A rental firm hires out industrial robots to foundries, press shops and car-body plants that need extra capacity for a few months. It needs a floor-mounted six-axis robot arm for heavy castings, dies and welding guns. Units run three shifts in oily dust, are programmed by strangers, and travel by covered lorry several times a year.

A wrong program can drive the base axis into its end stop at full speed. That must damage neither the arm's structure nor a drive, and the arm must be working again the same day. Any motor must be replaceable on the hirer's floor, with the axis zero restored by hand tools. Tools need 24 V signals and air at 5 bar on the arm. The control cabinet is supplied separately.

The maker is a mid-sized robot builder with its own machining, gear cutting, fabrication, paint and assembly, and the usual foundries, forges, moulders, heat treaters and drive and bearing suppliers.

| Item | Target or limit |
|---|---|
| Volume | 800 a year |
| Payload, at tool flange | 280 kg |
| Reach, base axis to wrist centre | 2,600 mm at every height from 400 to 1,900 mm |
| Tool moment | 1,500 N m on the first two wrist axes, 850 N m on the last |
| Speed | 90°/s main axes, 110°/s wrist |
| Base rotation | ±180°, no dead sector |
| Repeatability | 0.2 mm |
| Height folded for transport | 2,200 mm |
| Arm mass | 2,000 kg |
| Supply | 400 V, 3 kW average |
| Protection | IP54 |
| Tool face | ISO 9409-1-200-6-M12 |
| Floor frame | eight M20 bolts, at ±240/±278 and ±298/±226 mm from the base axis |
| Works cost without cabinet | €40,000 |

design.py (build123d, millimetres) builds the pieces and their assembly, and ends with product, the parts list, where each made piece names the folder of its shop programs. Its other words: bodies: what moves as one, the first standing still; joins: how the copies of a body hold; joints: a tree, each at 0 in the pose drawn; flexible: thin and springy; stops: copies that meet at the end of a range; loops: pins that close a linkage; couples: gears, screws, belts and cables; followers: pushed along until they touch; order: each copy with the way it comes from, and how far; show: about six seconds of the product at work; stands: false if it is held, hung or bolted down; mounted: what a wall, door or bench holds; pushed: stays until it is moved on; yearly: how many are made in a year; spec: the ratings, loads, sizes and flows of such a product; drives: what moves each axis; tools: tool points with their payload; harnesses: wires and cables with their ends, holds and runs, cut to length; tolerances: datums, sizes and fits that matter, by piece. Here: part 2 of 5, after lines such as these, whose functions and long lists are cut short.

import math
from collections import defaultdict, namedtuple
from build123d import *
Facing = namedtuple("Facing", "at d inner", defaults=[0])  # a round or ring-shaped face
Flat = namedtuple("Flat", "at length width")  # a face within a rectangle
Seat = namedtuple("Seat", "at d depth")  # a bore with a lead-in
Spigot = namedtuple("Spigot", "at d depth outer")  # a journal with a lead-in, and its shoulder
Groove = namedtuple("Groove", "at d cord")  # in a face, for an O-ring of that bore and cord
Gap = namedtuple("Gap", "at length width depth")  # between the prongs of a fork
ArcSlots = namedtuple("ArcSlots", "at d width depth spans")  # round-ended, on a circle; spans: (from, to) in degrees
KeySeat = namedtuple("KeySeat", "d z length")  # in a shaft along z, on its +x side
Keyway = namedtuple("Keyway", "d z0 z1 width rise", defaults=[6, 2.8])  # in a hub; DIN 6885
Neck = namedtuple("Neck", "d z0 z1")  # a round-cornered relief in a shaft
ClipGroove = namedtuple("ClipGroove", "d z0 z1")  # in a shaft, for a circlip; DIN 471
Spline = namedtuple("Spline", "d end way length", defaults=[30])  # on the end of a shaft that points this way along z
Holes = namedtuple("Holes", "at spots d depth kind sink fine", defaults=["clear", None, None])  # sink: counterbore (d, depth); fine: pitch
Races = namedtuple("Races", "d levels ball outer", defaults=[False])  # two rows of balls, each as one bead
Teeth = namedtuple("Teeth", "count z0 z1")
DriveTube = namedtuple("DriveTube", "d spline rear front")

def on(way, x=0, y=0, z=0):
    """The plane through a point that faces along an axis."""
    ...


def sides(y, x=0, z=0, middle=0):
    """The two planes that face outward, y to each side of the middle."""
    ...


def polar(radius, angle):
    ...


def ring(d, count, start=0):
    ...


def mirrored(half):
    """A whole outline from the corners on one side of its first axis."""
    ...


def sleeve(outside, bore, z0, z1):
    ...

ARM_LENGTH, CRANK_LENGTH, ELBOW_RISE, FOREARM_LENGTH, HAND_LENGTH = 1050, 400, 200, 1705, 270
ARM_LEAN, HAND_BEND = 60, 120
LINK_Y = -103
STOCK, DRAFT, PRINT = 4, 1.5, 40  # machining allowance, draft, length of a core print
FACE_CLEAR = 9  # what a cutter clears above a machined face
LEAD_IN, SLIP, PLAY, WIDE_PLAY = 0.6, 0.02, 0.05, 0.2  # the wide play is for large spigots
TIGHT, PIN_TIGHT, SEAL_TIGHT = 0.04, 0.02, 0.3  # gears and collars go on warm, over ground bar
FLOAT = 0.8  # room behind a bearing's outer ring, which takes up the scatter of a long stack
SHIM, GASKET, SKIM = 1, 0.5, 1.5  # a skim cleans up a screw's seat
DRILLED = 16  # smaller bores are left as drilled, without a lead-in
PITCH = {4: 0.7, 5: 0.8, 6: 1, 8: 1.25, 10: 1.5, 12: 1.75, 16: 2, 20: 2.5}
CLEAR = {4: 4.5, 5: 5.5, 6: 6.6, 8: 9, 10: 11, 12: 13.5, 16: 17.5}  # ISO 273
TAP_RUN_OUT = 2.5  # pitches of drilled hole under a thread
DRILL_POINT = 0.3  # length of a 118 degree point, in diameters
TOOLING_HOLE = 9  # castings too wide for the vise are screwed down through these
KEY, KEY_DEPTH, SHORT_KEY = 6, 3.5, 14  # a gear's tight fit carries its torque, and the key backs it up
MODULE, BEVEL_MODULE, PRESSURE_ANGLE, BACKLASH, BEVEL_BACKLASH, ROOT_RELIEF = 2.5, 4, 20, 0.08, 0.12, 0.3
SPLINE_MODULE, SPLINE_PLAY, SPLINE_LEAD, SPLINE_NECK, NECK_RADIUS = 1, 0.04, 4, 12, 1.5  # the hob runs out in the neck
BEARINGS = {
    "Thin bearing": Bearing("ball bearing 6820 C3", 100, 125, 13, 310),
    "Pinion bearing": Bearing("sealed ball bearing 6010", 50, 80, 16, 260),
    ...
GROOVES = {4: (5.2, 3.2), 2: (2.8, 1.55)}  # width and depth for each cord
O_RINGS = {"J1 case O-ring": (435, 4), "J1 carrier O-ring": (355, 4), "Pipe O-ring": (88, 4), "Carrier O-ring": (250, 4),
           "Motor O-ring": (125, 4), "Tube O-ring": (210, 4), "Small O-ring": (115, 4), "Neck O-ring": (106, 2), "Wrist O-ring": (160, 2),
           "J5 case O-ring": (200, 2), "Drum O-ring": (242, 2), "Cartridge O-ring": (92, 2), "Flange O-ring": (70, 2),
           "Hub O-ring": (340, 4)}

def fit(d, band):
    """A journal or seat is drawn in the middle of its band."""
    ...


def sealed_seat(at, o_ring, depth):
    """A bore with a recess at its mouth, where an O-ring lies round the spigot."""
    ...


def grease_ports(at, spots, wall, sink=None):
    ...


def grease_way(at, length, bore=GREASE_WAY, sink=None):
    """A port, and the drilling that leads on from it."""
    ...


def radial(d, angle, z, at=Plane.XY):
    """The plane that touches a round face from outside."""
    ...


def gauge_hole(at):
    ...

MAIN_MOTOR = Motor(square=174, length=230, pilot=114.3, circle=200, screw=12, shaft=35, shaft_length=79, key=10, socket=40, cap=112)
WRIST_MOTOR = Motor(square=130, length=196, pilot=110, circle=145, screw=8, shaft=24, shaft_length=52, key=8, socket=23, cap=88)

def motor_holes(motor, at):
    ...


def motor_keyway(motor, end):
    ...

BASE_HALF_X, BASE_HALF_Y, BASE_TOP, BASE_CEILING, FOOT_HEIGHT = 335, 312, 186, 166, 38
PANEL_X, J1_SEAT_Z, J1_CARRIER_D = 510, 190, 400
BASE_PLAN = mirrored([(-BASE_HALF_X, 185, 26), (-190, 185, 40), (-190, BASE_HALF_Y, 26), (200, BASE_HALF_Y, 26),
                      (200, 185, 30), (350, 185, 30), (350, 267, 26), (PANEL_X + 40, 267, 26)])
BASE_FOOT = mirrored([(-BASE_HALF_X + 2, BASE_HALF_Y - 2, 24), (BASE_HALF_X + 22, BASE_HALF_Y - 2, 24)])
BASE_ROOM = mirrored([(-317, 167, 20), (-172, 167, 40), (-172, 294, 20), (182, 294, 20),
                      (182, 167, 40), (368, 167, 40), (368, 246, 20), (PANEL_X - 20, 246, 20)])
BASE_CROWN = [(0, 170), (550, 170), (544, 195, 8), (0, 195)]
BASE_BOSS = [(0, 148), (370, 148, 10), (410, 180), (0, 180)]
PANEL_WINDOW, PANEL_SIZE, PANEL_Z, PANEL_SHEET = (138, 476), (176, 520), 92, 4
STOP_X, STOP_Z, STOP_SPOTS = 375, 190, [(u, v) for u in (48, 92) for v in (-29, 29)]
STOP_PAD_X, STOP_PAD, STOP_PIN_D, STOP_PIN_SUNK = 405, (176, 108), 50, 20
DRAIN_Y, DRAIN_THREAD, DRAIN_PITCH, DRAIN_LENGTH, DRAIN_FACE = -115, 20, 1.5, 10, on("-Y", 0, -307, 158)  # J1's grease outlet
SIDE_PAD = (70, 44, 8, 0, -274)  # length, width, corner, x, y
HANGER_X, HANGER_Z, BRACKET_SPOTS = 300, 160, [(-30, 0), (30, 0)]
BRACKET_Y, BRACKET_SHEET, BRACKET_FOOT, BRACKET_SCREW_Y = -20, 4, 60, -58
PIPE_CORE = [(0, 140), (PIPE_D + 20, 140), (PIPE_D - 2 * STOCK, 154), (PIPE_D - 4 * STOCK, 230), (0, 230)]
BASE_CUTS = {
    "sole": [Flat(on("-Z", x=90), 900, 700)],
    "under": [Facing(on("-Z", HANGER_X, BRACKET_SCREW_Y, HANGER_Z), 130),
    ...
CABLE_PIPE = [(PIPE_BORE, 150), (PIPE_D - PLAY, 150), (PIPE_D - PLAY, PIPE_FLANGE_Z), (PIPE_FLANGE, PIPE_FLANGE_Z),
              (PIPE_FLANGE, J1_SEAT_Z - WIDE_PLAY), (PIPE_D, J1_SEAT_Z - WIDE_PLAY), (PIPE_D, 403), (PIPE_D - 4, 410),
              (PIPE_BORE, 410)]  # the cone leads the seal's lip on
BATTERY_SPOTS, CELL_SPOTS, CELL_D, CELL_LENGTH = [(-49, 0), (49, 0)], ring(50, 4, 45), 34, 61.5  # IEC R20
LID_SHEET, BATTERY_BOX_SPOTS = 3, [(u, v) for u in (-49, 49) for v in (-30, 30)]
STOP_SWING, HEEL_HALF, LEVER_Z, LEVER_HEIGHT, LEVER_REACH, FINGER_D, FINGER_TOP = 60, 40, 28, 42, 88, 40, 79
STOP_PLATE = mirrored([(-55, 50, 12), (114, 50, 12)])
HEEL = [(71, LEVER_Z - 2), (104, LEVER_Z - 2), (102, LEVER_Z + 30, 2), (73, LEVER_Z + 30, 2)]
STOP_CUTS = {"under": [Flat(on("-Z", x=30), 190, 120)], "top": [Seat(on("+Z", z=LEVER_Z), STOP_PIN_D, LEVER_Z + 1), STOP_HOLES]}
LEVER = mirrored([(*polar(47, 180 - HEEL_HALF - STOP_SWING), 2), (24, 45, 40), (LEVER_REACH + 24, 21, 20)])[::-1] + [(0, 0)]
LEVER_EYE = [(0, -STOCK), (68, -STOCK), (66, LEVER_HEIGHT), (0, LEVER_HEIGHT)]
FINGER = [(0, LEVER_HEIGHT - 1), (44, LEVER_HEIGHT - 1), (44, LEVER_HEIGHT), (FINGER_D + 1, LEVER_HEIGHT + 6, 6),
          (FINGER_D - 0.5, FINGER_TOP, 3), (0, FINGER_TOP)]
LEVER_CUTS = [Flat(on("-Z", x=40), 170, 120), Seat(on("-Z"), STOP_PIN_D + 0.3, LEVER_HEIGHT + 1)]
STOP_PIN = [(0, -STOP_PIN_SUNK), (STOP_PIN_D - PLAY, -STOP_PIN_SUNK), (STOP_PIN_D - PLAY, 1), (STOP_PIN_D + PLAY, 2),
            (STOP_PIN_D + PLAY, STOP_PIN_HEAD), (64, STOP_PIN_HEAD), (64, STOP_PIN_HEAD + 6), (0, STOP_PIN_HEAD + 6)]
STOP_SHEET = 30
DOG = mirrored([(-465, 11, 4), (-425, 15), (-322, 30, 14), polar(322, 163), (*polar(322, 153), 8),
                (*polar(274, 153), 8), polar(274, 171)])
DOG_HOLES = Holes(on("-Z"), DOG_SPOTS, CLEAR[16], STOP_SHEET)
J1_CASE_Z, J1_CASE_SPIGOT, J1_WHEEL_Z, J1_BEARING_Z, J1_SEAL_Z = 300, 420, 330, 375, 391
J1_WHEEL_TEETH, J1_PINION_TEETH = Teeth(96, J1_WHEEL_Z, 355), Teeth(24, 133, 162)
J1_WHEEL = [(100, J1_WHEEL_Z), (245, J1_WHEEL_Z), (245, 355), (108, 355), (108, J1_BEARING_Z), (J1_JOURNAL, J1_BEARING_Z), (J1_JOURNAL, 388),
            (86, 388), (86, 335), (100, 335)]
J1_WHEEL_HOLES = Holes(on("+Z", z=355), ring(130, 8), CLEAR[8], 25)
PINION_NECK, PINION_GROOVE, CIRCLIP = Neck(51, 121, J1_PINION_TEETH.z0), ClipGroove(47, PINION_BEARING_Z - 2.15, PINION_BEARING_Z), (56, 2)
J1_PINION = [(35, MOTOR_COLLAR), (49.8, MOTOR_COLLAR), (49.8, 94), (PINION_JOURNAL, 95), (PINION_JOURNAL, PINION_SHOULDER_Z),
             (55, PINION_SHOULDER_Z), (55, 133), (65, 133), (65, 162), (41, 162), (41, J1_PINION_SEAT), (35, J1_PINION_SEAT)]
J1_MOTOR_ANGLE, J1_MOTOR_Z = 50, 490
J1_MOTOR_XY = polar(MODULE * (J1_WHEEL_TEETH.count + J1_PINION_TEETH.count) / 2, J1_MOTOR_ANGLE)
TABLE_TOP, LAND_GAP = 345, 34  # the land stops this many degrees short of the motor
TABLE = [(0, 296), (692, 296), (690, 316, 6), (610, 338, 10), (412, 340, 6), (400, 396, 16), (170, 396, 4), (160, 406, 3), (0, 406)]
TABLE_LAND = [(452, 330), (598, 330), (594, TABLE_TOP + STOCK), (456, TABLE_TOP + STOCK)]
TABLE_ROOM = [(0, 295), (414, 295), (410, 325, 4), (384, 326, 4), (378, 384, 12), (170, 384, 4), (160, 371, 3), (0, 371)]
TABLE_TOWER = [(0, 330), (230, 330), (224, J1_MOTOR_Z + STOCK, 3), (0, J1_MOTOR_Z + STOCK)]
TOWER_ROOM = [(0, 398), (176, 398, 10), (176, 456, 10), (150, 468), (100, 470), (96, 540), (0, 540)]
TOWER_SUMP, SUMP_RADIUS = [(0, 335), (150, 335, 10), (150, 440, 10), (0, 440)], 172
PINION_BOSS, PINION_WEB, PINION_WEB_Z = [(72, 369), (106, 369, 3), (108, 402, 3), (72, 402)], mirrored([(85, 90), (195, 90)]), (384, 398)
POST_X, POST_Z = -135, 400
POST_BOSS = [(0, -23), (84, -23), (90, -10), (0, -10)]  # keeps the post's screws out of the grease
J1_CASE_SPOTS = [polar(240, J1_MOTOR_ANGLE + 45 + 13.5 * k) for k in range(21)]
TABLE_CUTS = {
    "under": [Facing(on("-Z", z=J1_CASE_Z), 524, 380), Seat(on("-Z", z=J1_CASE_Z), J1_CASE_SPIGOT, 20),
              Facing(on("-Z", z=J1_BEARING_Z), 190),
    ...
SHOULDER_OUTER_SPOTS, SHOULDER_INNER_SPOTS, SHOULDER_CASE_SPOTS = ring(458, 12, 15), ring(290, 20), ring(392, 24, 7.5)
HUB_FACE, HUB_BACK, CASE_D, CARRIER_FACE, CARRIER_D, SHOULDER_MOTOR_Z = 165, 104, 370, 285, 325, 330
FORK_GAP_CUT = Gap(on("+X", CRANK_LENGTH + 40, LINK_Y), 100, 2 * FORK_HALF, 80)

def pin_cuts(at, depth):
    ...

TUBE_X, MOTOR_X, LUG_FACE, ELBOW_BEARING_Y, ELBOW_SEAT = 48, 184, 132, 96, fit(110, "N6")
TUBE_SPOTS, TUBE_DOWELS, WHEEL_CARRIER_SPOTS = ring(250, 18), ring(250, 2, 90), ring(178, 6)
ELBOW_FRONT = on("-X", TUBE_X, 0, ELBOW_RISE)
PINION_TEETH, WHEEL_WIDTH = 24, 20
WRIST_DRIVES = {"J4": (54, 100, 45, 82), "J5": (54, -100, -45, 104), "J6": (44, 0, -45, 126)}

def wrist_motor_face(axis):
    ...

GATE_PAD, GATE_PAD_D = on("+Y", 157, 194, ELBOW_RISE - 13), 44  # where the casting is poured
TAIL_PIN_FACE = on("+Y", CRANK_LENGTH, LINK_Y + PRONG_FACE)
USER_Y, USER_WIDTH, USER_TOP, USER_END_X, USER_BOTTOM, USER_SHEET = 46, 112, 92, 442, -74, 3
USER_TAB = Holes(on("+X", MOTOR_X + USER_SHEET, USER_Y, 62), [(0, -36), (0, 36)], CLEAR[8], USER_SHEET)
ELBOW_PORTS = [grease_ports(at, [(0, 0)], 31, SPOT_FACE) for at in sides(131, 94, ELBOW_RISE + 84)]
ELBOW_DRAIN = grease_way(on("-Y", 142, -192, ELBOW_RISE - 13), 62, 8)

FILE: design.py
# The J6 wheel's bearing goes in on its wheel. Its outer ring stands still under the teeth's load, so it may slide in its seat
J6_WHEEL_BORE = Seat(on("-X", 150, 0, ELBOW_RISE), fit(55, "G6"), BEARINGS["Quill bearing"].width + FLOAT)
ELBOW_CUTS = {
    "front": [Facing(ELBOW_FRONT, 288, 140), *sealed_seat(ELBOW_FRONT, "Wrist O-ring", 31), Holes(ELBOW_FRONT, TUBE_SPOTS, 12, 21, "tap"),
              Holes(ELBOW_FRONT, TUBE_DOWELS, 12, 16, "ream"), Holes(ELBOW_FRONT, WHEEL_CARRIER_SPOTS, 6, 14, "tap"),
              J6_WHEEL_BORE, Seat(J6_WHEEL_BORE.at.offset(-J6_WHEEL_BORE.depth), 48, 1.6)],
    "rear": [Flat(on("+X", MOTOR_X, 59, 70), 70, 140), Flat(on("+X", MOTOR_X, 0, 112), 36, 420), Flat(on("+X", MOTOR_X, 0, 270), 300, 420),
             *[cut for at in map(wrist_motor_face, WRIST_DRIVES)
               for cut in (Seat(at, WRIST_MOTOR.pilot, 5), motor_holes(WRIST_MOTOR, at), Groove(at, *O_RINGS["Small O-ring"]))],
             Holes(USER_TAB.at.offset(-USER_SHEET), USER_TAB.spots, 8, 15, "tap"), FORK_GAP_CUT],
    **{name: [Facing(at, 152), Seat(at, ELBOW_SEAT, LUG_FACE - ELBOW_BEARING_Y), port]
       for name, at, port in zip(("open side", "tail side"), sides(LUG_FACE), ELBOW_PORTS)},
    "gate": [Facing(GATE_PAD, 70)],
    "tail": pin_cuts(TAIL_PIN_FACE, 143),
    "jig": [*ELBOW_DRAIN, *[Holes(at, [(0, 0)], 8, 12, "tap") for at in sides(LUG_FACE - STOCK, 108, 100)]],
    "tooling": [Holes(at, [(0, 0)], TOOLING_HOLE, 80) for x, z in ((90, -12), (90, 26), (120, -12), (120, 26)) for at in sides(128, x, z)],
    "tail tooling": [Holes(at, [(0, 0)], TOOLING_HOLE, 80) for x, z in ((225, 45), (258, 44)) for at in sides(80, x, z, LINK_Y)],
}

# ---------------------------------------------------------------- wrist gearing in the elbow and the forearm
SPINDLE_D, QUILL_D, SLEEVE_D = 20, 35, 55
SPINDLE_JOURNAL, QUILL_JOURNAL, SLEEVE_JOURNAL = (fit(d, "k5") for d in (SPINDLE_D, QUILL_D, SLEEVE_D))
SPINDLE_TAIL = fit(SPINDLE_D, "g5")  # the tail bearing's inner ring slides on
# The seats of the ball and needle bearings' outer rings.
SPINDLE_SEAT, SPINDLE_TAIL_SEAT, QUILL_SEAT, QUILL_TAIL_SEAT, SLEEVE_SEAT = (fit(d, "M6") for d in (42, 27, 55, 44, 80))
NEEDLE_SEAT = fit(55, "N6")
SPINDLE_LENGTH, QUILL_LENGTH, J4_WHEEL_END, J4_INPUT_END, WASHER = 490, 394, 158, 80, 2
SPINDLE_HEAD, SPINDLE_GROUND, SPINDLE_NOSE, QUILL_GROUND, J4_WHEEL_GROUND = 40, 435, 12, 201, 108  # how far the journals run
THRUST_WASHER, END_PLAY = 1.5, 0.1
SMALL_MITRE, LARGE_MITRE, QUILL_Z, MITRE_HUB_Z = Teeth(16, 24, 39), Teeth(24, 41, 60), 55, 76  # z from the apex
# From the heel round to the toe. The large gear's toe holds the spindle's bearing.
MITRE_HUBS = {16: [(SPINDLE_JOURNAL - TIGHT, SMALL_MITRE.z1), (SPINDLE_JOURNAL - TIGHT, SMALL_MITRE.z0)],
              24: [(54, LARGE_MITRE.z1), (52, LARGE_MITRE.z1 + 1), (52, MITRE_HUB_Z), (QUILL_JOURNAL - TIGHT, MITRE_HUB_Z),
                   (QUILL_JOURNAL - TIGHT, 53), (SPINDLE_SEAT, 53), (SPINDLE_SEAT, LARGE_MITRE.z0 + LEAD_IN),
                   (SPINDLE_SEAT + 2 * LEAD_IN, LARGE_MITRE.z0)]}
MITRE_FACE = {16: 12, 24: 14}
MITRE_HRC, MITRE_CASE = 60, 0.7  # the case bears 1,500 MPa on the flanks; J6's starting torque puts up to 1,400 there


def spline_neck(spline):
    d, end, way, length = spline
    return Neck(d - 4.7 * SPLINE_MODULE, *sorted(end - way * z for z in (length, length + SPLINE_NECK)))


def spline_end(spline):
    """The corners of a shaft's profile from its neck to its end. The tips are turned down, so that bearings pass over them, and the
    teeth are tapered to their roots, so that they find the hub's gaps."""
    d, end, way, length = spline
    return [(d - WIDE_PLAY, end - way * (length + SPLINE_NECK)), (d - WIDE_PLAY, end - way * SPLINE_LEAD), (spline_neck(spline).d, end)]


def spline_teeth(spline):
    d, end, way, length = spline
    return Teeth(d // SPLINE_MODULE - 2, *sorted((end, end - way * length)))


def shrunk_collar(journal, nose, outside, length):
    """It is shrunk on, and its nose touches a bearing's inner ring only."""
    return [(journal - TIGHT, 0), (nose, 0), (nose, 0.5), (outside, 0.5), (outside, length), (journal - TIGHT, length)]


# Every seal runs on a land that is wider than the teeth that pass through it, and a cone leads its lip on.
# The spindle's spline is the longer, so that it is in mesh before the quill's; each is turned into its hub by its mitre gear.
SPINDLE_SPLINE, QUILL_SPLINE = Spline(SPINDLE_D - 1, SPINDLE_LENGTH, 1, 40), Spline(QUILL_D, QUILL_LENGTH, 1)
J4_WHEEL_SPLINE, J4_INPUT_SPLINE = Spline(SLEEVE_D, J4_WHEEL_END, 1), Spline(SLEEVE_D, -J4_INPUT_END, -1)
SPINDLE = [(0, 0), (SPINDLE_JOURNAL, 0), (SPINDLE_JOURNAL, SPINDLE_HEAD), (SPINDLE_TAIL, SPINDLE_HEAD + 1), (SPINDLE_TAIL, SPINDLE_GROUND),
           *spline_end(SPINDLE_SPLINE), (8, SPINDLE_LENGTH + SPINDLE_NOSE), (0, SPINDLE_LENGTH + SPINDLE_NOSE)]
QUILL = [(24, 5), (30, 5), (30, 0), (QUILL_JOURNAL, 0), (QUILL_JOURNAL, QUILL_GROUND), (QUILL_D - WIDE_PLAY, QUILL_GROUND + 1),
         *spline_end(QUILL_SPLINE)[1:], (SPINDLE_TAIL_SEAT, QUILL_LENGTH), (SPINDLE_TAIL_SEAT, QUILL_LENGTH - 4), (24, QUILL_LENGTH - 4)]
SPINDLE_COLLAR, QUILL_COLLAR = shrunk_collar(SPINDLE_TAIL, 22.5, 28, 5), shrunk_collar(QUILL_JOURNAL, 38, 44, 8)
SLEEVE_COLLAR = sleeve(63, SLEEVE_JOURNAL - PLAY, 0, 8)
SEAL_SLEEVE = [(QUILL_JOURNAL - TIGHT, 0), (40, 0), (40, 20), (38, 24), (QUILL_JOURNAL - TIGHT, 24)]
SEAL_SLEEVE_HRC = 55  # DIN 3760, for a fast lip; the other fast lands are nitrided with their teeth
# Wheels: z = 0 at the rear of the teeth, z forward.
WHEEL_SEAL_Z, QUILL_SEAL_Z, J4_BEARINGS_Z = 26, 22, (39, 86)
J4_WHEEL = [(NEEDLE_SEAT, 0), (140, 0), (140, WHEEL_WIDTH), (62, WHEEL_WIDTH), (62, 35), (60, J4_BEARINGS_Z[0]),
            (SLEEVE_JOURNAL, J4_BEARINGS_Z[0]), (SLEEVE_JOURNAL, J4_WHEEL_GROUND), (SLEEVE_D - WIDE_PLAY, J4_WHEEL_GROUND + 1),
            *spline_end(J4_WHEEL_SPLINE)[1:], (QUILL_TAIL_SEAT, J4_WHEEL_END), (QUILL_TAIL_SEAT, J4_WHEEL_END - 5), (41.5, J4_WHEEL_END - 5),
            (41.5, QUILL_SEAL_Z + 7), (52, QUILL_SEAL_Z + 7), (52, WHEEL_WIDTH), (NEEDLE_SEAT, WHEEL_WIDTH)]
J5_WHEEL = sleeve(140, QUILL_JOURNAL - TIGHT, 0, WHEEL_WIDTH)
J6_WHEEL = [(SPINDLE_JOURNAL - TIGHT, -14), (QUILL_JOURNAL, -14), (QUILL_JOURNAL, -4), (41, -4), (41, 0), (115, 0), (115, WHEEL_WIDTH),
            (37, WHEEL_WIDTH), (37, WHEEL_WIDTH - 1), (SPINDLE_JOURNAL - TIGHT, WHEEL_WIDTH - 1)]
# The carrier of the J4 wheel's seal and two bearings: z forward from the elbow housing's face.
WHEEL_CARRIER = [(85, -28), (160 - PLAY, -28), (160 - PLAY, 0), (192, 0), (192, 8), (98, 8), (98, 45), (SLEEVE_SEAT, 45),
                 (SLEEVE_SEAT, 32 - END_PLAY), (73, 32 - END_PLAY), (73, -2), (SLEEVE_SEAT, -2), (SLEEVE_SEAT, -18), (85, -18)]
WHEEL_CARRIER_HOLES = Holes(on("+Z", z=8), WHEEL_CARRIER_SPOTS, CLEAR[6], 8)
SPINDLE_KEY, QUILL_KEY = KeySeat(SPINDLE_JOURNAL, 8, SHORT_KEY), KeySeat(QUILL_JOURNAL, 14, SHORT_KEY)
J5_INPUT_KEY, J6_INPUT_KEY = KeySeat(QUILL_JOURNAL, 65, SHORT_KEY), KeySeat(SPINDLE_JOURNAL, 152, SHORT_KEY)
COLLAR_X = 318  # from the wrist centre to the J4 reducer's seat
WHEEL_BACK = {axis: drive[3] + WHEEL_WIDTH for axis, drive in WRIST_DRIVES.items()}
QUILL_BACK = WHEEL_BACK["J5"] + 2  # it stands out of its wheel, and centres a thrust washer
SPINDLE_BACK = QUILL_BACK + QUILL_Z - SMALL_MITRE.z0
# Drive tubes: outside, spline, x of the rear stub's end, x of the front stub's end. A broached hub is welded on each end of a tube;
# packed with grease, the hubs slide on the splines, with 1 of float between the stubs' shoulders.
DRIVE_TUBES = {"J4": DriveTube(60, J4_WHEEL_SPLINE, WHEEL_BACK["J4"] - J4_WHEEL_END, COLLAR_X + J4_INPUT_END - FOREARM_LENGTH),
               "J5": DriveTube(40, QUILL_SPLINE, QUILL_BACK - QUILL_LENGTH, QUILL_Z + QUILL_LENGTH - FOREARM_LENGTH),
               "J6": DriveTube(25, SPINDLE_SPLINE, SPINDLE_BACK - SPINDLE_LENGTH, SMALL_MITRE.z0 + SPINDLE_LENGTH - FOREARM_LENGTH)}
SHAFT_WALL, HUB_WALL, HUB_SOCKET, HUB_REACH, HUB_SPARE = 2, 2.5, 12, 18, 2  # a hub reaches past the teeth's two ends by the last two
# The wrist is coupled blind. Each hub's mouth is a funnel, in which its shaft's end lifts it even from the floor of the tube round it.
FUNNEL_OVER, FUNNEL_DEPTH = 7, 10

# ---------------------------------------------------------------- forearm tube: z forward from its rear face
SEAL_PLATE_RIM, J4_SPIGOT = 16, 200
TUBE_LENGTH, TUBE_FLANGE = FOREARM_LENGTH + TUBE_X - COLLAR_X - SEAL_PLATE_RIM, 60
TUBE = [(0, -STOCK), (282, -STOCK), (278, TUBE_FLANGE + STOCK, 3), (208, TUBE_FLANGE + STOCK, 3), (188, 90, 30), (184, 122, 60),
        (173, 150, 60), (173, 1252, 8), (182, 1260, 8), (183, 1292, 5), (194, 1298, 5), (198, 1336, 30), (272, 1396, 20),
        (272, TUBE_LENGTH + STOCK), (0, TUBE_LENGTH + STOCK)]
# The wall is thickest at the root
TUBE_ROOM = [(0, -70), (200, -70), (200, 20, 4), (134, 26, 12), (122, 120, 40), (122, 220), (146, 1100), (146, 1330, 40), (220, 1400, 10),
             (220, TUBE_LENGTH + 70), (0, TUBE_LENGTH + 70)]
FLANGE_FILLET, FLANGE_ROOT = 10, 204
TUBE_SEAT = [(FLANGE_ROOT, TUBE_FLANGE, FLANGE_FILLET), (290, TUBE_FLANGE), (290, TUBE_FLANGE + 20), (FLANGE_ROOT, TUBE_FLANGE + 20)]
J4_CASE_SPOTS, J4_CARRIER_SPOTS, WRIST_SPOTS, SEAL_PLATE_DOWELS = ring(246, 24), ring(132, 16), ring(170, 20, 9), ring(246, 2, 97.5)
TUBE_HOLES, TUBE_WASHER = Holes(on("+Z", z=TUBE_FLANGE), TUBE_SPOTS, CLEAR[12], TUBE_FLANGE), 2.5
TUBE_DRAIN = grease_ports(radial(182.5, 180, 1276), [(0, 0)], 19)  # underneath: it shows at a service whether a seal leaks
# Dowels locate both ends, where a longer lathe would turn spigots
TUBE_CUTS = {
    "ends": [Facing(on("-Z"), 290, 200), Facing(on("+Z", z=TUBE_LENGTH), 290, 200)],
    "jig": [TUBE_HOLES._replace(at=on("-Z")), Holes(on("-Z"), TUBE_DOWELS, 12, 16, "ream"), TUBE_DRAIN,
            Holes(on("+Z", z=TUBE_LENGTH), J4_CASE_SPOTS, 8, 19, "tap"), Holes(on("+Z", z=TUBE_LENGTH), SEAL_PLATE_DOWELS, 12, 16, "ream")],
}

# ---------------------------------------------------------------- wrist reducers
# J4: z forward from its seat. The seal plate under it closes the grease bath that J4 shares with the wrist body and J5.
J4_OUTPUT_Z, J4_CARRIER_D, SEAL_PLATE_FLOOR = 77, 180, -19
SEAL_PLATE = [(68, -29), (212, -29), (212, -SEAL_PLATE_RIM), (272, -SEAL_PLATE_RIM), (272, 0), (J4_SPIGOT, 0), (J4_SPIGOT, SEAL_PLATE_FLOOR),
              (75, SEAL_PLATE_FLOOR), (75, -27), (68, -27)]
SEAL_PLATE_WAYS = [grease_way(radial(272, angle, -SEAL_PLATE_RIM / 2), 38) for angle in (7.5, 187.5)]
SEAL_PLATE_CUTS = {
    "face": [Groove(on("+Z"), *O_RINGS["Tube O-ring"]), Holes(on("+Z"), J4_CASE_SPOTS, CLEAR[8], SEAL_PLATE_RIM),
             Holes(on("+Z"), SEAL_PLATE_DOWELS, 12, SEAL_PLATE_RIM + 1, "ream")],
    "jig": [*SEAL_PLATE_WAYS[0], *SEAL_PLATE_WAYS[1], gauge_hole(radial(272, 52.5, -SEAL_PLATE_RIM / 2))],
}
J4_CASE = [(180.2, -14), (188, -14), (188, -5), (J4_SPIGOT - PLAY, -5), (J4_SPIGOT - PLAY, 0), (264, 0), (264, 17), (228, 17), (228, 72),
           (180.2, 72)]
J4_CARRIER = sleeve(J4_CARRIER_D - PLAY, 62.2, -12, J4_OUTPUT_Z) + [(62.2, 50.1), (70.2, 50.1), (70.2, 9.9), (62.2, 9.9)]
J4_INPUT_NOSE = 73
J4_INPUT = [(42, -J4_INPUT_END), *spline_end(J4_INPUT_SPLINE)[::-1], (60, -30), (60, -16), (62, -16), (62, 10), (70, 10), (70, 50), (62, 50),
            (62, J4_INPUT_NOSE), (52, J4_INPUT_NOSE), (52, J4_INPUT_NOSE - 7), (42, J4_INPUT_NOSE - 7)]
J4_FACE_GROOVE = Groove(on("+Z", z=J4_OUTPUT_Z), *O_RINGS["Neck O-ring"])
J4_CASE_HOLES = Holes(on("+Z", z=17), J4_CASE_SPOTS, CLEAR[8], 17)
# J5: z along +y from the wrist centre
BODY_FACE, DRUM_LEDGE, DRUM_FACE = 64, 96, 150
J5_CASE = [(170.2, 68), (200 - PLAY, 68), (200 - PLAY, DRUM_LEDGE), (238, DRUM_LEDGE), (238, 116), (200, 116), (200, 146), (170.2, 146)]
J5_CARRIER = [(108, 59), (120 - PLAY, 59), (120 - PLAY, BODY_FACE), (170, BODY_FACE), (170, 144), (56.2, 144),
              (56.2, 89.9), (45.2, 89.9), (45.2, 80), (58, 80), (58, 65), (108, 65)]
J5_INPUT = [(0, QUILL_Z), (QUILL_JOURNAL, QUILL_Z), (QUILL_JOURNAL, MITRE_HUB_Z + WASHER), (45, MITRE_HUB_Z + WASHER),
            (45, 90), (56, 90), (56, 144), (0, 144)]
J5_FACE_GROOVE = Groove(on("-Z", z=BODY_FACE), *O_RINGS["Wrist O-ring"])
J5_CASE_HOLES = Holes(on("+Z", z=116), ring(220, 18), CLEAR[8], 20)
J5_CARRIER_HOLES = Holes(on("+Z", z=144), [polar(72, side * a) for side in (1, -1) for a in range(40, 167, 21)],
                         CLEAR[10], 80, sink=(18, 11))
# J6: z along the hand from the wrist centre.
NOSE_FACE, J6_OUTPUT_Z, J6_CARRIER_D = 195, 240, 130
J6_CASE = [(130.2, 181), (160 - PLAY, 181), (160 - PLAY, NOSE_FACE), (196, NOSE_FACE), (196, 212), (162, 212), (162, 234), (130.2, 234)]
J6_CARRIER = sleeve(J6_CARRIER_D - PLAY, 28.2, 182, J6_OUTPUT_Z) + [(28.2, 226.1), (40.2, 226.1), (40.2, 195.9), (28.2, 195.9)]
J6_INPUT = [(0, 144), (SPINDLE_JOURNAL, 144), (SPINDLE_JOURNAL, 161), (28, 161), (28, 196), (40, 196), (40, 226), (0, 226)]
J6_FACE_GROOVE = Groove(on("+Z", z=J6_OUTPUT_Z), *O_RINGS["Flange O-ring"])
J6_CASE_HOLES = Holes(on("+Z", z=212), ring(178, 16, 11.25), CLEAR[8], 17)
# Tool flange to ISO 9409-1-200-6-M12: 250 h8 outside, 125 H7 recess, six M12 and a 12 H7 pin hole on 200.
FLANGE_D, FLANGE_RECESS, FLANGE_BACK = 250, 125, 250
TOOL_FLANGE = [(0, J6_OUTPUT_Z), (J6_CARRIER_D, J6_OUTPUT_Z), (J6_CARRIER_D, 235), (176 - 2 * LEAD_IN, 235), (176, 235 + LEAD_IN),
               (184, FLANGE_BACK), (FLANGE_D, FLANGE_BACK), (FLANGE_D, HAND_LENGTH), (FLANGE_RECESS, HAND_LENGTH), (FLANGE_RECESS, 260), (0, 260)]
FLANGE_PORT, FLANGE_GAUGE = grease_ports(on("+Z", z=260), [(0, 0)], 20), gauge_hole(radial(FLANGE_D, 180, 260))
FLANGE_HOLES = [Holes(on("+Z", z=260), ring(100, 12), CLEAR[10], 20, sink=(18, 10)),
                Holes(on("+Z", z=HAND_LENGTH), ring(200, 6, 30), 12, HAND_LENGTH - FLANGE_BACK, "tap through"),
                Holes(on("+Z", z=HAND_LENGTH), ring(200, 1), 12, 12, "ream"), FLANGE_PORT]

# ---------------------------------------------------------------- wrist body: origin at the wrist centre, x toward the elbow
NECK_FLANGE, NECK_FACE, NECK_BORE, CARTRIDGE_FACE, CARTRIDGE_SPIGOT = 198, 212, 106, 62, 72
ADAPTER_BACK = COLLAR_X - J4_OUTPUT_Z
ADAPTER = [(QUILL_SEAT, 78), (70, 78), (70, 170), (NECK_BORE - PLAY, 196), (NECK_BORE - PLAY, NECK_FACE), (222, NECK_FACE),
           (230, 218), (230, 233), (222, 235), (222, ADAPTER_BACK + 4),
           (J4_CARRIER_D, ADAPTER_BACK + 4), (J4_CARRIER_D, ADAPTER_BACK), (QUILL_SEAT, ADAPTER_BACK), (QUILL_SEAT, 222),
           (49, 222), (49, 88), (QUILL_SEAT, 88)]
ADAPTER_HOLES = [Holes(on("-Z", z=NECK_FACE), J4_CARRIER_SPOTS, CLEAR[10], 29, sink=(18, 14)),
                 Holes(on("-Z", z=NECK_FACE), WRIST_SPOTS, 10, 20, "tap")]
ADAPTER_GAUGE = gauge_hole(radial(230, -52.5, 225))
NECK = [(0, 0), (120, 0), (121, 145, 80), (148, NECK_FLANGE, 3), (202, NECK_FLANGE, 3), (204, NECK_FACE + STOCK), (0, NECK_FACE + STOCK)]
NECK_ROOM = [(0, 0), (106, 0), (106, 180), (104, 190), (104, 280), (0, 280)]
BODY_BARREL = [(0, -CARTRIDGE_FACE - STOCK), (108, -CARTRIDGE_FACE - STOCK), (126, -40, 20), (128, 14, 16),
               (218, 36, 8), (222, BODY_FACE + STOCK), (0, BODY_FACE + STOCK)]
BODY_ROOM = [(0, -110), (64, -110), (64, -42, 3), (108, -36, 8), (112, 110), (0, 110)]
WRIST_HOLES = Holes(on("-X", NECK_FLANGE), WRIST_SPOTS, CLEAR[10], NECK_FACE - NECK_FLANGE, sink=(17, SKIM))
BODY_PORTS = [grease_ports(on(way, 0, -12, side * 63), [(0, 0)], 11) for way, side in (("+Z", 1), ("-Z", -1))]
CARTRIDGE_SPOTS, CARTRIDGE_TURN = ring(84, 4, 45), 180 / SMALL_MITRE.count
FIRST_CARTRIDGE = Plane(on("-Y").location * Rot(0, 0, CARTRIDGE_TURN))
CARTRIDGE_GROOVE = Groove(on("-Y", y=-CARTRIDGE_FACE), *O_RINGS["Cartridge O-ring"])
BODY_SLOTS = ArcSlots(on("-Y", y=20), 182, 14, 22, [(66, 88), (158, 202), (272, 294)])
BODY_CUTS = {
    "drum side": [Facing(on("+Y", y=BODY_FACE), 244), Seat(on("+Y", y=BODY_FACE), 120, 6),
                  Holes(on("+Y", y=BODY_FACE), J5_CARRIER_HOLES.spots, 10, 19, "tap")],
    "gear side": [Facing(on("-Y", y=-CARTRIDGE_FACE), 124), Seat(on("-Y", y=-CARTRIDGE_FACE), CARTRIDGE_SPIGOT, 24),
                  Holes(FIRST_CARTRIDGE.offset(CARTRIDGE_FACE), CARTRIDGE_SPOTS, 6, 12, "tap"), CARTRIDGE_GROOVE, BODY_SLOTS],
    "neck": [Facing(on("+X", NECK_FACE), 214), *sealed_seat(on("+X", NECK_FACE), "Neck O-ring", 20), WRIST_HOLES],
    "jig": [*BODY_PORTS, gauge_hole(radial(221, 90, 54, on("+Y")))],
}
# A cross shaft in its cartridge, z along -y. The first is the hand's pivot too: its cone leads the seal's lip on, and its flange
# shuts the hand's bearing in
HAND_SEAL_Z, HAND_BEARING_Z, CARTRIDGE_JOURNAL, CARTRIDGE_FLANGE, CARTRIDGE_TOP = 69, 79, fit(100, "g6"), 106, 95
CARTRIDGE = [(SPINDLE_SEAT, 41), (CARTRIDGE_SPIGOT - PLAY, 41), (CARTRIDGE_SPIGOT - PLAY, CARTRIDGE_FACE), (98, CARTRIDGE_FACE),
             (CARTRIDGE_JOURNAL, 66), (CARTRIDGE_JOURNAL, 92.5), (CARTRIDGE_FLANGE, 92.5), (CARTRIDGE_FLANGE, CARTRIDGE_TOP),
             (SPINDLE_SEAT, CARTRIDGE_TOP), (SPINDLE_SEAT, 80), (36, 80), (36, 53), (SPINDLE_SEAT, 53)]
CARTRIDGE_HOLES = Holes(on("+Z", z=CARTRIDGE_TOP), CARTRIDGE_SPOTS, CLEAR[6], CARTRIDGE_TOP - CARTRIDGE_FACE, sink=(11, 3))
CROSS_TEETH = Teeth(48, 101, 121)
CROSS_SEAT_Z, CROSS_END = 111, 110

CROSS_GEAR = [(SPINDLE_JOURNAL - PIN_TIGHT, 92), (29, 92), (29, 94), (40, 94), (40, 101), (125, 101), (125, 121), (32, 121), (32, CROSS_SEAT_Z),
              (SPINDLE_JOURNAL - PIN_TIGHT, CROSS_SEAT_Z)]
CROSS_GEAR_HOLES = [Holes(on("+Z", z=121), CARTRIDGE_SPOTS, 13, 20),  # the cartridge's screws pass through these
                    Holes(on("+Z", z=121), ring(60, 2, 90), 8, 20, "tap through")]  # for a puller
# The end screw draws gears, shim, inner rings and spacer against the head. The spacer is ground to preload the bearings.
CROSS_SHAFT = [(0, 21), (25, 21), (25, SMALL_MITRE.z0), (SPINDLE_JOURNAL, SMALL_MITRE.z0), (SPINDLE_JOURNAL, CROSS_END), (0, CROSS_END)]
CROSS_KEYS = [KeySeat(SPINDLE_JOURNAL, z, SHORT_KEY) for z in (32, 101)]
CROSS_THREAD, CROSS_SPACER = Holes(on("+Z", z=CROSS_END), [(0, 0)], 8, 18, "tap"), sleeve(26, SPINDLE_D + 2 * PLAY, 53, 80)
CROSS_X = MODULE * CROSS_TEETH.count

# ---------------------------------------------------------------- hand: origin at the wrist centre, x toward the flange
DRUM = [(0, 66), (276, 66, 6), (282, 114), (279, DRUM_FACE + STOCK, 2), (0, DRUM_FACE + STOCK)]
DRUM_ROOM = [(0, 60), (192, 60), (192, DRUM_LEDGE + STOCK), (232, DRUM_LEDGE + STOCK), (235, DRUM_FACE + PRINT),
             (0, DRUM_FACE + PRINT)]
GEAR_CASE = mirrored([(-77, 79, 48), (200, 79, 48)])
GEAR_CASE_IN, GEAR_FLOOR, GEAR_FACE, GEAR_COVER = 65, 97, 125, 12
GEAR_POCKET = [(0, GEAR_FLOOR), (132, GEAR_FLOOR, 2), (134, GEAR_FACE + PRINT), (0, GEAR_FACE + PRINT)]
NOSE = [(0, 126), (110, 126, 10), (194, 160, 14), (196, NOSE_FACE + STOCK), (0, NOSE_FACE + STOCK)]
NOSE_ROOM = [(0, 136), (80, 136, 4), (84, 172), (152, 178), (152, NOSE_FACE + PRINT), (0, NOSE_FACE + PRINT)]
CROSS_BOSS = [(0, -10), (68, -10, 14), (74, 18, 20), (104, 44, 8), (116, 56, 8), (118, 70), (0, 70)]
CROSS_ROOM = [(0, 0), (50, 0, 8), (58, 17), (73, 28), (73, 38), (64, 42), (64, 110), (0, 110)]
DRUM_WEB = [(90, 66), (136, 66), (150, 40, 10), (192, 40), (192, 92, 14), (122, 148), (90, 148)]
DRUM_WEB_HALF = 75
NOSE_WAYS = [grease_way(radial(194, angle, 167, on("+X")), 58, 6) for angle in (22.5, 157.5)]
DRUM_SPOTS, DRUM_RIM = ring(262, 12, 15), Spigot(on("+Y", y=DRUM_FACE), 279, 12, 430)
COVER_SPOTS = [(x, side * v) for x, v in ((-54, 56), (40, 68), (80, 68), (176, 56)) for side in (1, -1)]
HAND_CUTS = {
    "drum": [Facing(DRUM_RIM.at, DRUM_RIM.outer, 200), DRUM_RIM, *sealed_seat(DRUM_RIM.at, "Drum O-ring", DRUM_FACE - DRUM_LEDGE),
             *sealed_seat(on("+Y", y=DRUM_LEDGE), "J5 case O-ring", 31),
             Holes(on("+Y", y=DRUM_LEDGE), J5_CASE_HOLES.spots, 8, 18, "tap"), Holes(on("+Y", y=DRUM_FACE), DRUM_SPOTS, 8, 18, "tap")],
    "gear case": [Flat(on("-Y", CROSS_X / 2, -GEAR_FACE), 300, 180), Seat(on("-Y", y=-GEAR_FLOOR), fit(125, "P7"), GEAR_FLOOR - HAND_BEARING_Z),
                  Seat(on("-Y", y=-HAND_BEARING_Z), 115, HAND_BEARING_Z - HAND_SEAL_Z),
                  Seat(on("-Y", CROSS_X, -GEAR_FLOOR), CARTRIDGE_FLANGE + 1, 5),
                  Seat(on("-Y", CROSS_X, 5 - GEAR_FLOOR), 101, GEAR_FLOOR - 5 - CARTRIDGE_FACE),
                  Seat(on("-Y", CROSS_X, -CARTRIDGE_FACE), CARTRIDGE_SPIGOT, 24),
                  Holes(on("-Y", CROSS_X, -CARTRIDGE_FACE), CARTRIDGE_SPOTS, 6, 12, "tap"),
                  Holes(on("-Y", y=-GEAR_FACE), COVER_SPOTS, 6, 14, "tap")],
    "nose": [Facing(on("+X", NOSE_FACE), 202, 120), *sealed_seat(on("+X", NOSE_FACE), "Wrist O-ring", 15),
             Holes(on("+X", NOSE_FACE), J6_CASE_HOLES.spots, 8, 15, "tap")],
    "jig": [*NOSE_WAYS[0], *NOSE_WAYS[1], gauge_hole(radial(195, 180, 186, on("+X"))), gauge_hole(radial(278, 270 - HAND_BEND, 80, on("+Y")))],
}
COVER_HOLES = Holes(on("+Z", z=GEAR_COVER), COVER_SPOTS, CLEAR[6], GEAR_COVER, sink=(11, 4))
COVER_PLUGS = grease_ports(on("+Z", z=GEAR_COVER), [(172, 0), (-30, 44), (-30, -44)], GEAR_COVER)
COVER_CUTS = {"under": [Flat(on("-Z", CROSS_X / 2), 300, 180)], "top": [COVER_HOLES, COVER_PLUGS]}
COVER_RIB = (6, 100, 2, CROSS_X / 2, 0)  # width, length, corner, place
DRUM_COVER = [(0, 2), (226, 2), (226, -5), (242 - WIDE_PLAY, -5), (242 - WIDE_PLAY, 0), (279, 0), (279, 11), (277, 12), (0, 12)]
DRUM_COVER_HOLES = [Holes(on("+Z", z=12), DRUM_SPOTS, CLEAR[8], 12, sink=(14, 4)), grease_ports(on("+Z", z=12), [(0, 0)], 10)]

# ---------------------------------------------------------------- harness brackets: outlines (x, height) from the foot
POST_OUTLINE = [(-45, 8), (45, 8), (45, 40, 10), (178, 280, 10), (178, 362, 10), (-45, 362, 10)]
HANGER_OUTLINE = [(-45, 8), (45, 8), (45, 150, 10), (-45, 150, 10)]
# Clamps on them: kind, x, height, slope of the cable.
POST_CLAMPS = [("Trunk clamp", -POST_X, 340, 90), ("Arm clamp", -15, 320, 215), ("Arm clamp", 45, 170, 90)]
HANGER_CLAMPS = [("Trunk clamp", 0, 104, 0)]

# ---------------------------------------------------------------- main bearings of the reducers
J1_RACES, SHOULDER_RACES = Races(J1_CARRIER_D, (222, 280), 24), Races(320, (178, 246), 20)
J4_RACES, J5_RACES, J6_RACES = Races(J4_CARRIER_D, (12, 56), 14), Races(170, (84, 128), 12), Races(J6_CARRIER_D, (194, 222), 10)
SHOULDER_GEARING, J5_GEARING, GEARING_BAR = (330, 144.1, 145.8), (184, 144.2, 146), 14  # length, z from, z to; width

# ---------------------------------------------------------------- threads in bought units
J1_CASE_THREADS = Holes(on("+Z", z=J1_CASE_Z), J1_CASE_SPOTS, 12, 28, "tap")
J1_INPUT_THREADS = Holes(on("+Z", z=J1_WHEEL_Z), J1_WHEEL_HOLES.spots, 8, 18, "tap")
SHOULDER_THREADS = Holes(on("+Z", z=CARRIER_FACE), SHOULDER_INNER_SPOTS, 16, 30, "tap")
J4_THREADS = Holes(on("+Z", z=J4_OUTPUT_Z), J4_CARRIER_SPOTS, 10, 20, "tap")
J6_THREADS = Holes(on("+Z", z=J6_OUTPUT_Z), FLANGE_HOLES[0].spots, 10, 24, "tap")
LID_THREADS = Holes(on("+Z", z=10), BATTERY_SPOTS, 4, 10, "tap through")
BATTERY_BOX_HOLES = Holes(on("+Z", z=10), BATTERY_BOX_SPOTS, CLEAR[4], 10, sink=(8, 6))


# ================================================================ modelling helpers
def outline(corners, at=Plane.XY):
    """A sketch through corners (u, v) or (u, v, radius)."""
    points = [c[:2] for c in corners]
    if sum(a[0] * b[1] - a[1] * b[0] for a, b in zip(points, points[1:] + points[:1])) < 0:
        points.reverse()
    with BuildSketch(at, mode=Mode.PRIVATE) as sketch:
        Polygon(*points, align=None)
        for u, v, radius in (c for c in corners if len(c) == 3):
            fillet(sketch.vertices().sort_by_distance((u, v, 0))[0], radius)
    return sketch.sketch


def oblong(length, width, radius, u=0, v=0):
    return [(u + i * length / 2, v + j * width / 2, radius) for i, j in ((-1, -1), (1, -1), (1, 1), (-1, 1))]


def chamfered(profile, size=LEAD_IN):
    """A turned profile with its square outside corners broken."""
    points = [Vector(d / 2, z) for d, z in profile]
    sense = sum(a.cross(b).Z for a, b in zip(points, points[1:] + points[:1]))
    broken = []
    for before, corner, after in zip(points[-1:] + points, points, points[1:] + points[:1]):
        come, go = corner - before, after - corner
        square = 2 * corner.X > DRILLED and come.cross(go).Z * sense > 0 and abs(come.dot(go)) < 1e-6 and min(come.length,
                go.length) > 2.5 * size
        broken += [corner - come.normalized() * size, corner + go.normalized() * size] if square else [corner]
    return [(2 * p.X, p.Y) for p in broken]


def turned(profile, at=Plane.XY, mode=Mode.ADD, arc=360):
    """Revolves a profile of (diameter, z) about the plane's z axis."""
    section = Plane(at.origin, x_dir=at.x_dir, z_dir=-at.y_dir)
    return revolve(outline([(d / 2, *rest) for d, *rest in profile], section), Axis(at.origin, at.z_dir), arc, mode=mode)


def rod(d, z0, z1, at=Plane.XY, mode=Mode.ADD):
    with Locations(at.offset((z0 + z1) / 2)):
        Cylinder(d / 2, abs(z1 - z0), mode=mode)


def prism(corners, z0, z1, at=Plane.XY, mode=Mode.ADD):
    extrude(outline(corners, at.offset(z0)), z1 - z0, dir=at.z_dir, mode=mode)


def hexagon(across):
    return ring(across / math.cos(math.radians(30)), 6)


def slab(corners, at, heights, edge=0):
    """A cast block: an outline drawn with draft from the parting plane to each height, its far edges rounded."""
    with BuildPart(mode=Mode.PRIVATE) as block:
        for height in heights:
            way = at.z_dir * math.copysign(1, height)
            face = outline(corners, at).face()
            extrude(face if height > 0 else -face, abs(height), dir=way, taper=DRAFT)
            if edge:
                fillet(block.faces().sort_by(Axis(at.origin, way))[-1].edges(), edge)
    return block.part


def flowing(rows, count, lean=DRAFT):
    """A smooth body along x through rows of rounded sections, whose sides lean in from z = 0."""
    rates = [[(q - p) / (b[0] - a[0]) for p, q in zip(a, b)] for a, b in zip(rows, rows[1:])]
    slopes = [rates[0], *([2 * p * q / (p + q) if p * q > 0 else 0 for p, q in zip(a, b)] for a, b in zip(rates, rates[1:])), rates[-1]]
    sections = []
    for step in range(count + 1):
        x = rows[0][0] + (rows[-1][0] - rows[0][0]) * step / count
        k = max(i for i in range(len(rows) - 1) if rows[i][0] <= x)
        span = rows[k + 1][0] - rows[k][0]
        t = (x - rows[k][0]) / span
        _, y0, y1, z0, z1, radius = [(1 + 2 * t) * (1 - t) ** 2 * a + t * (1 - t) ** 2 * span * p + t * t * (3 - 2 * t) * b + t * t * (t - 1) * span * q
                                     for a, b, p, q in zip(rows[k], rows[k + 1], slopes[k], slopes[k + 1])]
        low, high = (abs(z) * math.tan(math.radians(lean)) for z in (z0, z1))
        corners = [(y0 + low, z0, radius), (y1 - low, z0, radius), (y1, 0), (y1 - high, z1, radius), (y0 + high, z1, radius), (y0, 0)]
        sections.append(outline([c for c in corners if lean or len(c) == 3], Plane.YZ.offset(x)))
    return loft(sections, mode=Mode.PRIVATE)


def pitch_of(holes):
    return holes.fine or PITCH[holes.d]


def hole_profile(holes):
    d, depth = holes.d, holes.depth
    top = [(0, STOCK), (d, STOCK)]
    if holes.sink:
        wide, deep = holes.sink
        top = [(0, STOCK), (wide, STOCK), (wide, -deep), (d, -deep)]
    if holes.kind == "tap":
        core, floor = round(d - pitch_of(holes), 1), depth + TAP_RUN_OUT * pitch_of(holes)
        return top + [(d, -depth), (core, -depth), (core, -floor), (0, -floor)]
    floor = depth if holes.kind in ("ream", "bore") else depth + 1
    return top + [(d, -floor), (0, -floor - DRILL_POINT * d * (holes.kind == "pointed"))]


def machine(*groups):
    """Cuts lists of machined features from the part being built."""
    for cut in (cut for group in groups for cut in group):
        match cut:
            case Facing(at, d, inner):
                turned(sleeve(d, inner, 0, FACE_CLEAR), at, Mode.SUBTRACT)
            case Flat(at, length, width):
                with Locations(at.offset(FACE_CLEAR / 2)):
                    Box(length, width, FACE_CLEAR, mode=Mode.SUBTRACT)
            case Seat(at, d, depth):
                mouth = d + 2 * LEAD_IN
                turned([(0, 1), (mouth, 1), (mouth, 0), (d, -LEAD_IN), (d, -depth), (0, -depth)], at, Mode.SUBTRACT)
            case Spigot(at, d, depth, outer):
                tip = d - 2 * LEAD_IN
                turned([(tip, 1), (tip, 0), (d, -LEAD_IN), (d, -depth), (outer, -depth), (outer, 1)], at, Mode.SUBTRACT)
            case Groove(at, d, cord):
                width, depth = GROOVES[cord]
                turned(sleeve(d + 2 * width, d, -depth, 1), at, Mode.SUBTRACT)
            case Gap(at, length, width, depth):
                with Locations(at.offset(-depth / 2)):
                    Box(length, width, depth, mode=Mode.SUBTRACT)
            case ArcSlots(at, d, width, depth, spans):
                with BuildSketch(at, mode=Mode.PRIVATE) as slots:
                    for start, end in spans:
                        SlotArc(Edge.make_circle(d / 2, start_angle=start, end_angle=end), width)
                extrude(slots.sketch, depth, dir=-at.z_dir, mode=Mode.SUBTRACT)
            case KeySeat(d, z, length):
                with BuildSketch(on("+X", d / 2 - KEY_DEPTH, 0, z), mode=Mode.PRIVATE) as slot:
                    SlotOverall(length, KEY)
                extrude(slot.sketch, KEY_DEPTH, mode=Mode.SUBTRACT)
            case Keyway(d, z0, z1, width, rise):
                prism(mirrored([(0, width / 2), (d / 2 + rise, width / 2)]), z0, z1, mode=Mode.SUBTRACT)
            case Neck(d, z0, z1):
                turned([(d, z0, NECK_RADIUS), (d + 8, z0), (d + 8, z1), (d, z1, NECK_RADIUS)], mode=Mode.SUBTRACT)
            case ClipGroove(d, z0, z1):
                turned(sleeve(d + 8, d, z0, z1), mode=Mode.SUBTRACT)
            case Spline():
                machine([spline_neck(cut)])
                count, z0, z1 = spline_teeth(cut)
                add(tooth_gaps(Teeth(count, z0 - NECK_RADIUS, z1 + NECK_RADIUS), SPLINE_MODULE, SPLINE_PLAY), mode=Mode.SUBTRACT)
            case Races(d, levels, ball, outer):
                with Locations(*[(0, 0, z) for z in levels]):
                    Torus(d / 2, ball / 2 + 0.03 * outer, mode=Mode.SUBTRACT if outer else Mode.ADD)
            case Holes():
                drill = turned(hole_profile(cut), mode=Mode.PRIVATE)
                with Locations(cut.at), Locations(*cut.spots):
                    add(drill, mode=Mode.SUBTRACT)


def turned_part(profile, *cuts):
    with BuildPart() as part:
        turned(chamfered(profile))
        machine(cuts)
    return part.part


def reducer_case(profile, races, holes, gearing=None):
    with BuildPart() as case:
        turned(chamfered(profile))
        machine([races._replace(outer=True), holes])
        if gearing:
            length, z0, z1 = gearing
            prism(oblong(length, GEARING_BAR, 1), z0, z1)
    return case.part


def half_tooth(count, module, radius, backlash=BACKLASH):
    """Half the angle, in degrees, that an involute tooth takes up at a radius."""
    pitch_radius, pressure = module * count / 2, math.radians(PRESSURE_ANGLE)
    there = math.acos(min(1, pitch_radius * math.cos(pressure) / radius))
    return math.degrees((math.pi * module / 2 - backlash) / (2 * pitch_radius) + math.tan(pressure) - pressure - math.tan(there) + there)


def tooth_gaps(teeth, module, backlash):
    pitch_radius = module * teeth.count / 2
    root, tip = pitch_radius - 1.25 * module, pitch_radius + 1.1 * module
    start = max(root, pitch_radius * math.cos(math.radians(PRESSURE_ANGLE)))
    foot, *flank = [polar(r, 180 / teeth.count - half_tooth(teeth.count, module, r, backlash)) for r in (root, start, pitch_radius, tip)]
    with BuildPart(mode=Mode.PRIVATE) as gaps:
        with BuildSketch(Plane.XY.offset(teeth.z0)):
            with PolarLocations(0, teeth.count, 180 / teeth.count):
                add(tooth_gap([foot], flank))
        extrude(amount=teeth.z1 - teeth.z0, dir=(0, 0, 1))
    return gaps.part


def spur_gear(profile, teeth, *cuts):
    with BuildPart() as gear:
        turned(chamfered(profile))
        machine(cuts)
        add(tooth_gaps(teeth, MODULE, BACKLASH), mode=Mode.SUBTRACT)
    return gear.part


def spline_bore(d):
    """The corners of the broach for a hub on a splined shaft."""
    count = spline_teeth(Spline(d, 0, 1)).count
    radii = [(count / 2 + rise) * SPLINE_MODULE for rise in (-0.7, -0.1, 0.5, 1.1)]
    flank = [(r, half_tooth(count, SPLINE_MODULE, r, -SPLINE_PLAY)) for r in radii]
    return [polar(r, 360 * k / count + side * angle) for k in range(count) for side in (-1, 1) for r, angle in flank[::-side]]


def tooth_gap(floor, flank, at=Plane.XY):
    """The gap between two teeth, from the corners of its floor and an odd number of points on one flank."""
    with BuildSketch(at, mode=Mode.PRIVATE) as gap:
        with BuildLine():
            Polyline(*dict.fromkeys([(floor[0][0], 0), *floor, flank[0]]))
            for k in range(0, len(flank) - 1, 2):
                ThreePointArc(*flank[k:k + 3])
            Line(flank[-1], (flank[-1][0], 0))
            mirror(about=Plane.XZ)
        make_face()
    return gap.sketch


def mitre_cone(teeth):
    """From the apex to the large end of the teeth, along the pitch cone."""
    return BEVEL_MODULE * teeth.count / math.sqrt(2)


def mitre_gap(teeth, share, relief=ROOT_RELIEF):
    """A mitre gear's tooth gap on the back cone (Tredgold), at a share of the way from the apex."""
    cone, count = mitre_cone(teeth), teeth.count * math.sqrt(2)
    radii = [cone + rise * BEVEL_MODULE for rise in (-0.65, -0.4, -0.05, 0.5, 1.15)]
    flank = [polar(r, 180 / count - half_tooth(count, BEVEL_MODULE, r, BEVEL_BACKLASH)) for r in radii]
    root, half = cone - 1.25 * BEVEL_MODULE, flank[0][1] - 0.1 * BEVEL_MODULE
    corners = [((u - cone) * share, v * share) for u, v in ((root, half - relief), (root + relief, half), *flank)]
    along = Vector(1, 0, 1).normalized()
    return tooth_gap(corners[:2], corners[2:], Plane(along * cone * share, x_dir=(1, 0, -1), z_dir=along))


def mitre_blank(teeth):
    cone = mitre_cone(teeth)
    toe = 1 - MITRE_FACE[teeth.count] / cone
    tip_d, tip_z = (cone + BEVEL_MODULE) * math.sqrt(2), (cone - BEVEL_MODULE) / math.sqrt(2)
    heel_z = (cone + 1.6 * BEVEL_MODULE) / math.sqrt(2)
    heel_d, toe_d = tip_d - 2 * (heel_z - tip_z), tip_d * toe - 2 * (teeth.z0 - tip_z * toe)
    return [(toe_d, teeth.z0), (tip_d * toe, tip_z * toe), (tip_d, tip_z), (heel_d, heel_z), (heel_d, teeth.z1), *MITRE_HUBS[teeth.count]]


def mitre_gear(teeth, bore):
    # Case hardened, then sent out to be lapped in pairs. The teeth are straight, since a 3-axis mill can't cut spiral ones
    with BuildPart() as gear:
        turned(mitre_blank(teeth))
        gap = loft([mitre_gap(teeth, 0.6), mitre_gap(teeth, 1.05)], ruled=True, mode=Mode.PRIVATE)
        with PolarLocations(0, teeth.count, 180 / teeth.count):
            add(gap, mode=Mode.SUBTRACT)
        machine([through_keyway(bore, MITRE_HUBS[teeth.count])])
    return gear.part


def machined_casting(skin, room, cuts):
    with BuildPart() as part:
        add(skin)
        add(room, mode=Mode.SUBTRACT)
        machine(*cuts.values())
    return part.part


# ================================================================ base and J1
def base_skin():
    with BuildPart() as skin:
        add(slab(BASE_PLAN, on("+Z", z=-STOCK), [BASE_TOP + STOCK], 16))
        add(slab(BASE_FOOT, on("+Z", z=-STOCK), [FOOT_HEIGHT + STOCK], 5))
        split(bisect_by=Plane.YZ.offset(PANEL_X + STOCK), keep=Keep.BOTTOM)
        turned(BASE_CROWN)
        add(slab(oblong(*STOP_PAD, 14), on("+Z", STOP_PAD_X, 0, BASE_TOP - 2), [STOP_Z + STOCK - BASE_TOP + 2]))
        add(slab(oblong(*SIDE_PAD), on("+Z", z=BASE_TOP - 8), [14], 3))
    return skin.part


def base_room():
    with BuildPart() as room:
        add(slab(BASE_ROOM, on("+Z", z=-STOCK), [BASE_CEILING + STOCK], 10))
        turned(BASE_BOSS, mode=Mode.SUBTRACT)
        prism(oblong(44, 210, 14, 0, DRAIN_Y - 83), 140, BASE_TOP, mode=Mode.SUBTRACT)
        prism(oblong(*STOP_PAD, 14, STOP_PAD_X + 4), HANGER_Z, BASE_TOP, mode=Mode.SUBTRACT)
        turned([(0, -STOCK), (108, -STOCK), (120, 12), (0, 12)], on("+Z", HANGER_X, BRACKET_SCREW_Y, HANGER_Z), Mode.SUBTRACT)
        turned(PIPE_CORE)
        prism(oblong(*PANEL_WINDOW, 10), -40, PRINT, on("+X", PANEL_X, 0, PANEL_Z))
    return room.part


def make_base():
    return machined_casting(base_skin(), base_room(), BASE_CUTS)


def make_cable_pipe():
    return turned_part(CABLE_PIPE)


def table_skin(land=STOCK):
    with BuildPart() as skin:
        turned(TABLE)
        start = Plane.XY.rotated((0, 0, J1_MOTOR_ANGLE + LAND_GAP))
        turned([(d, min(z, TABLE_TOP + land)) for d, z in TABLE_LAND], start, arc=360 - 2 * LAND_GAP)
        turned(TABLE_TOWER, on("+Z", *J1_MOTOR_XY))
        turned([(0, -16), (106, -16), (102, STOCK), (0, STOCK)], on("+Z", POST_X, BRACKET_SCREW_Y, POST_Z))
    return skin.part


def table_room():
    with BuildPart() as room:
        turned(TABLE_ROOM)
        turned(POST_BOSS, on("+Z", POST_X, BRACKET_SCREW_Y, POST_Z), Mode.SUBTRACT)
        turned(TOWER_ROOM, on("+Z", *J1_MOTOR_XY))
        turned(TOWER_SUMP, on("+Z", *polar(SUMP_RADIUS, J1_MOTOR_ANGLE)))
        prism(PINION_WEB, *PINION_WEB_Z, Plane.XY.rotated((0, 0, J1_MOTOR_ANGLE)), Mode.SUBTRACT)
        turned(PINION_BOSS, on("+Z", *J1_MOTOR_XY), Mode.SUBTRACT)
        rod(PINION_BOSS[0][0], 360, 410, on("+Z", *J1_MOTOR_XY))
        turned([(0, 360), (103, 360), (99, 440), (0, 440)])
    return room.part


def make_table():
    return machined_casting(table_skin(land=0), table_room(), {name: cuts for name, cuts in TABLE_CUTS.items() if name != "land"})


def make_j1_wheel():
    return spur_gear(J1_WHEEL, J1_WHEEL_TEETH, J1_WHEEL_HOLES)


def make_j1_pinion():
    return spur_gear(J1_PINION, J1_PINION_TEETH, motor_keyway(MAIN_MOTOR, J1_PINION_TEETH.z1), PINION_NECK, PINION_GROOVE)


def stop_block_skin():
    with BuildPart() as skin:
        add(slab(STOP_PLATE, on("+Z", z=-STOCK), [LEVER_Z + STOCK]))
        turned(HEEL, Plane.XY.rotated((0, 0, 180 - HEEL_HALF)), arc=2 * HEEL_HALF)
    return skin.part


def make_stop_block():
    with BuildPart() as block:
        add(stop_block_skin())
        machine(*STOP_CUTS.values())
    return block.part


def stop_lever_skin():
    with BuildPart() as skin:
        add(slab(LEVER, on("+Z", z=-STOCK), [LEVER_HEIGHT + STOCK]))
        turned(LEVER_EYE)
        turned(FINGER, on("+Z", LEVER_REACH))
    return skin.part


def make_stop_lever():
    with BuildPart() as lever:
        add(stop_lever_skin())
        machine(LEVER_CUTS)
    return lever.part


def make_stop_pin():
    return turned_part(STOP_PIN)


def make_stop_dog():
    with BuildPart() as dog:
        prism(DOG, 0, STOP_SHEET)
        machine([DOG_HOLES])
    return dog.part
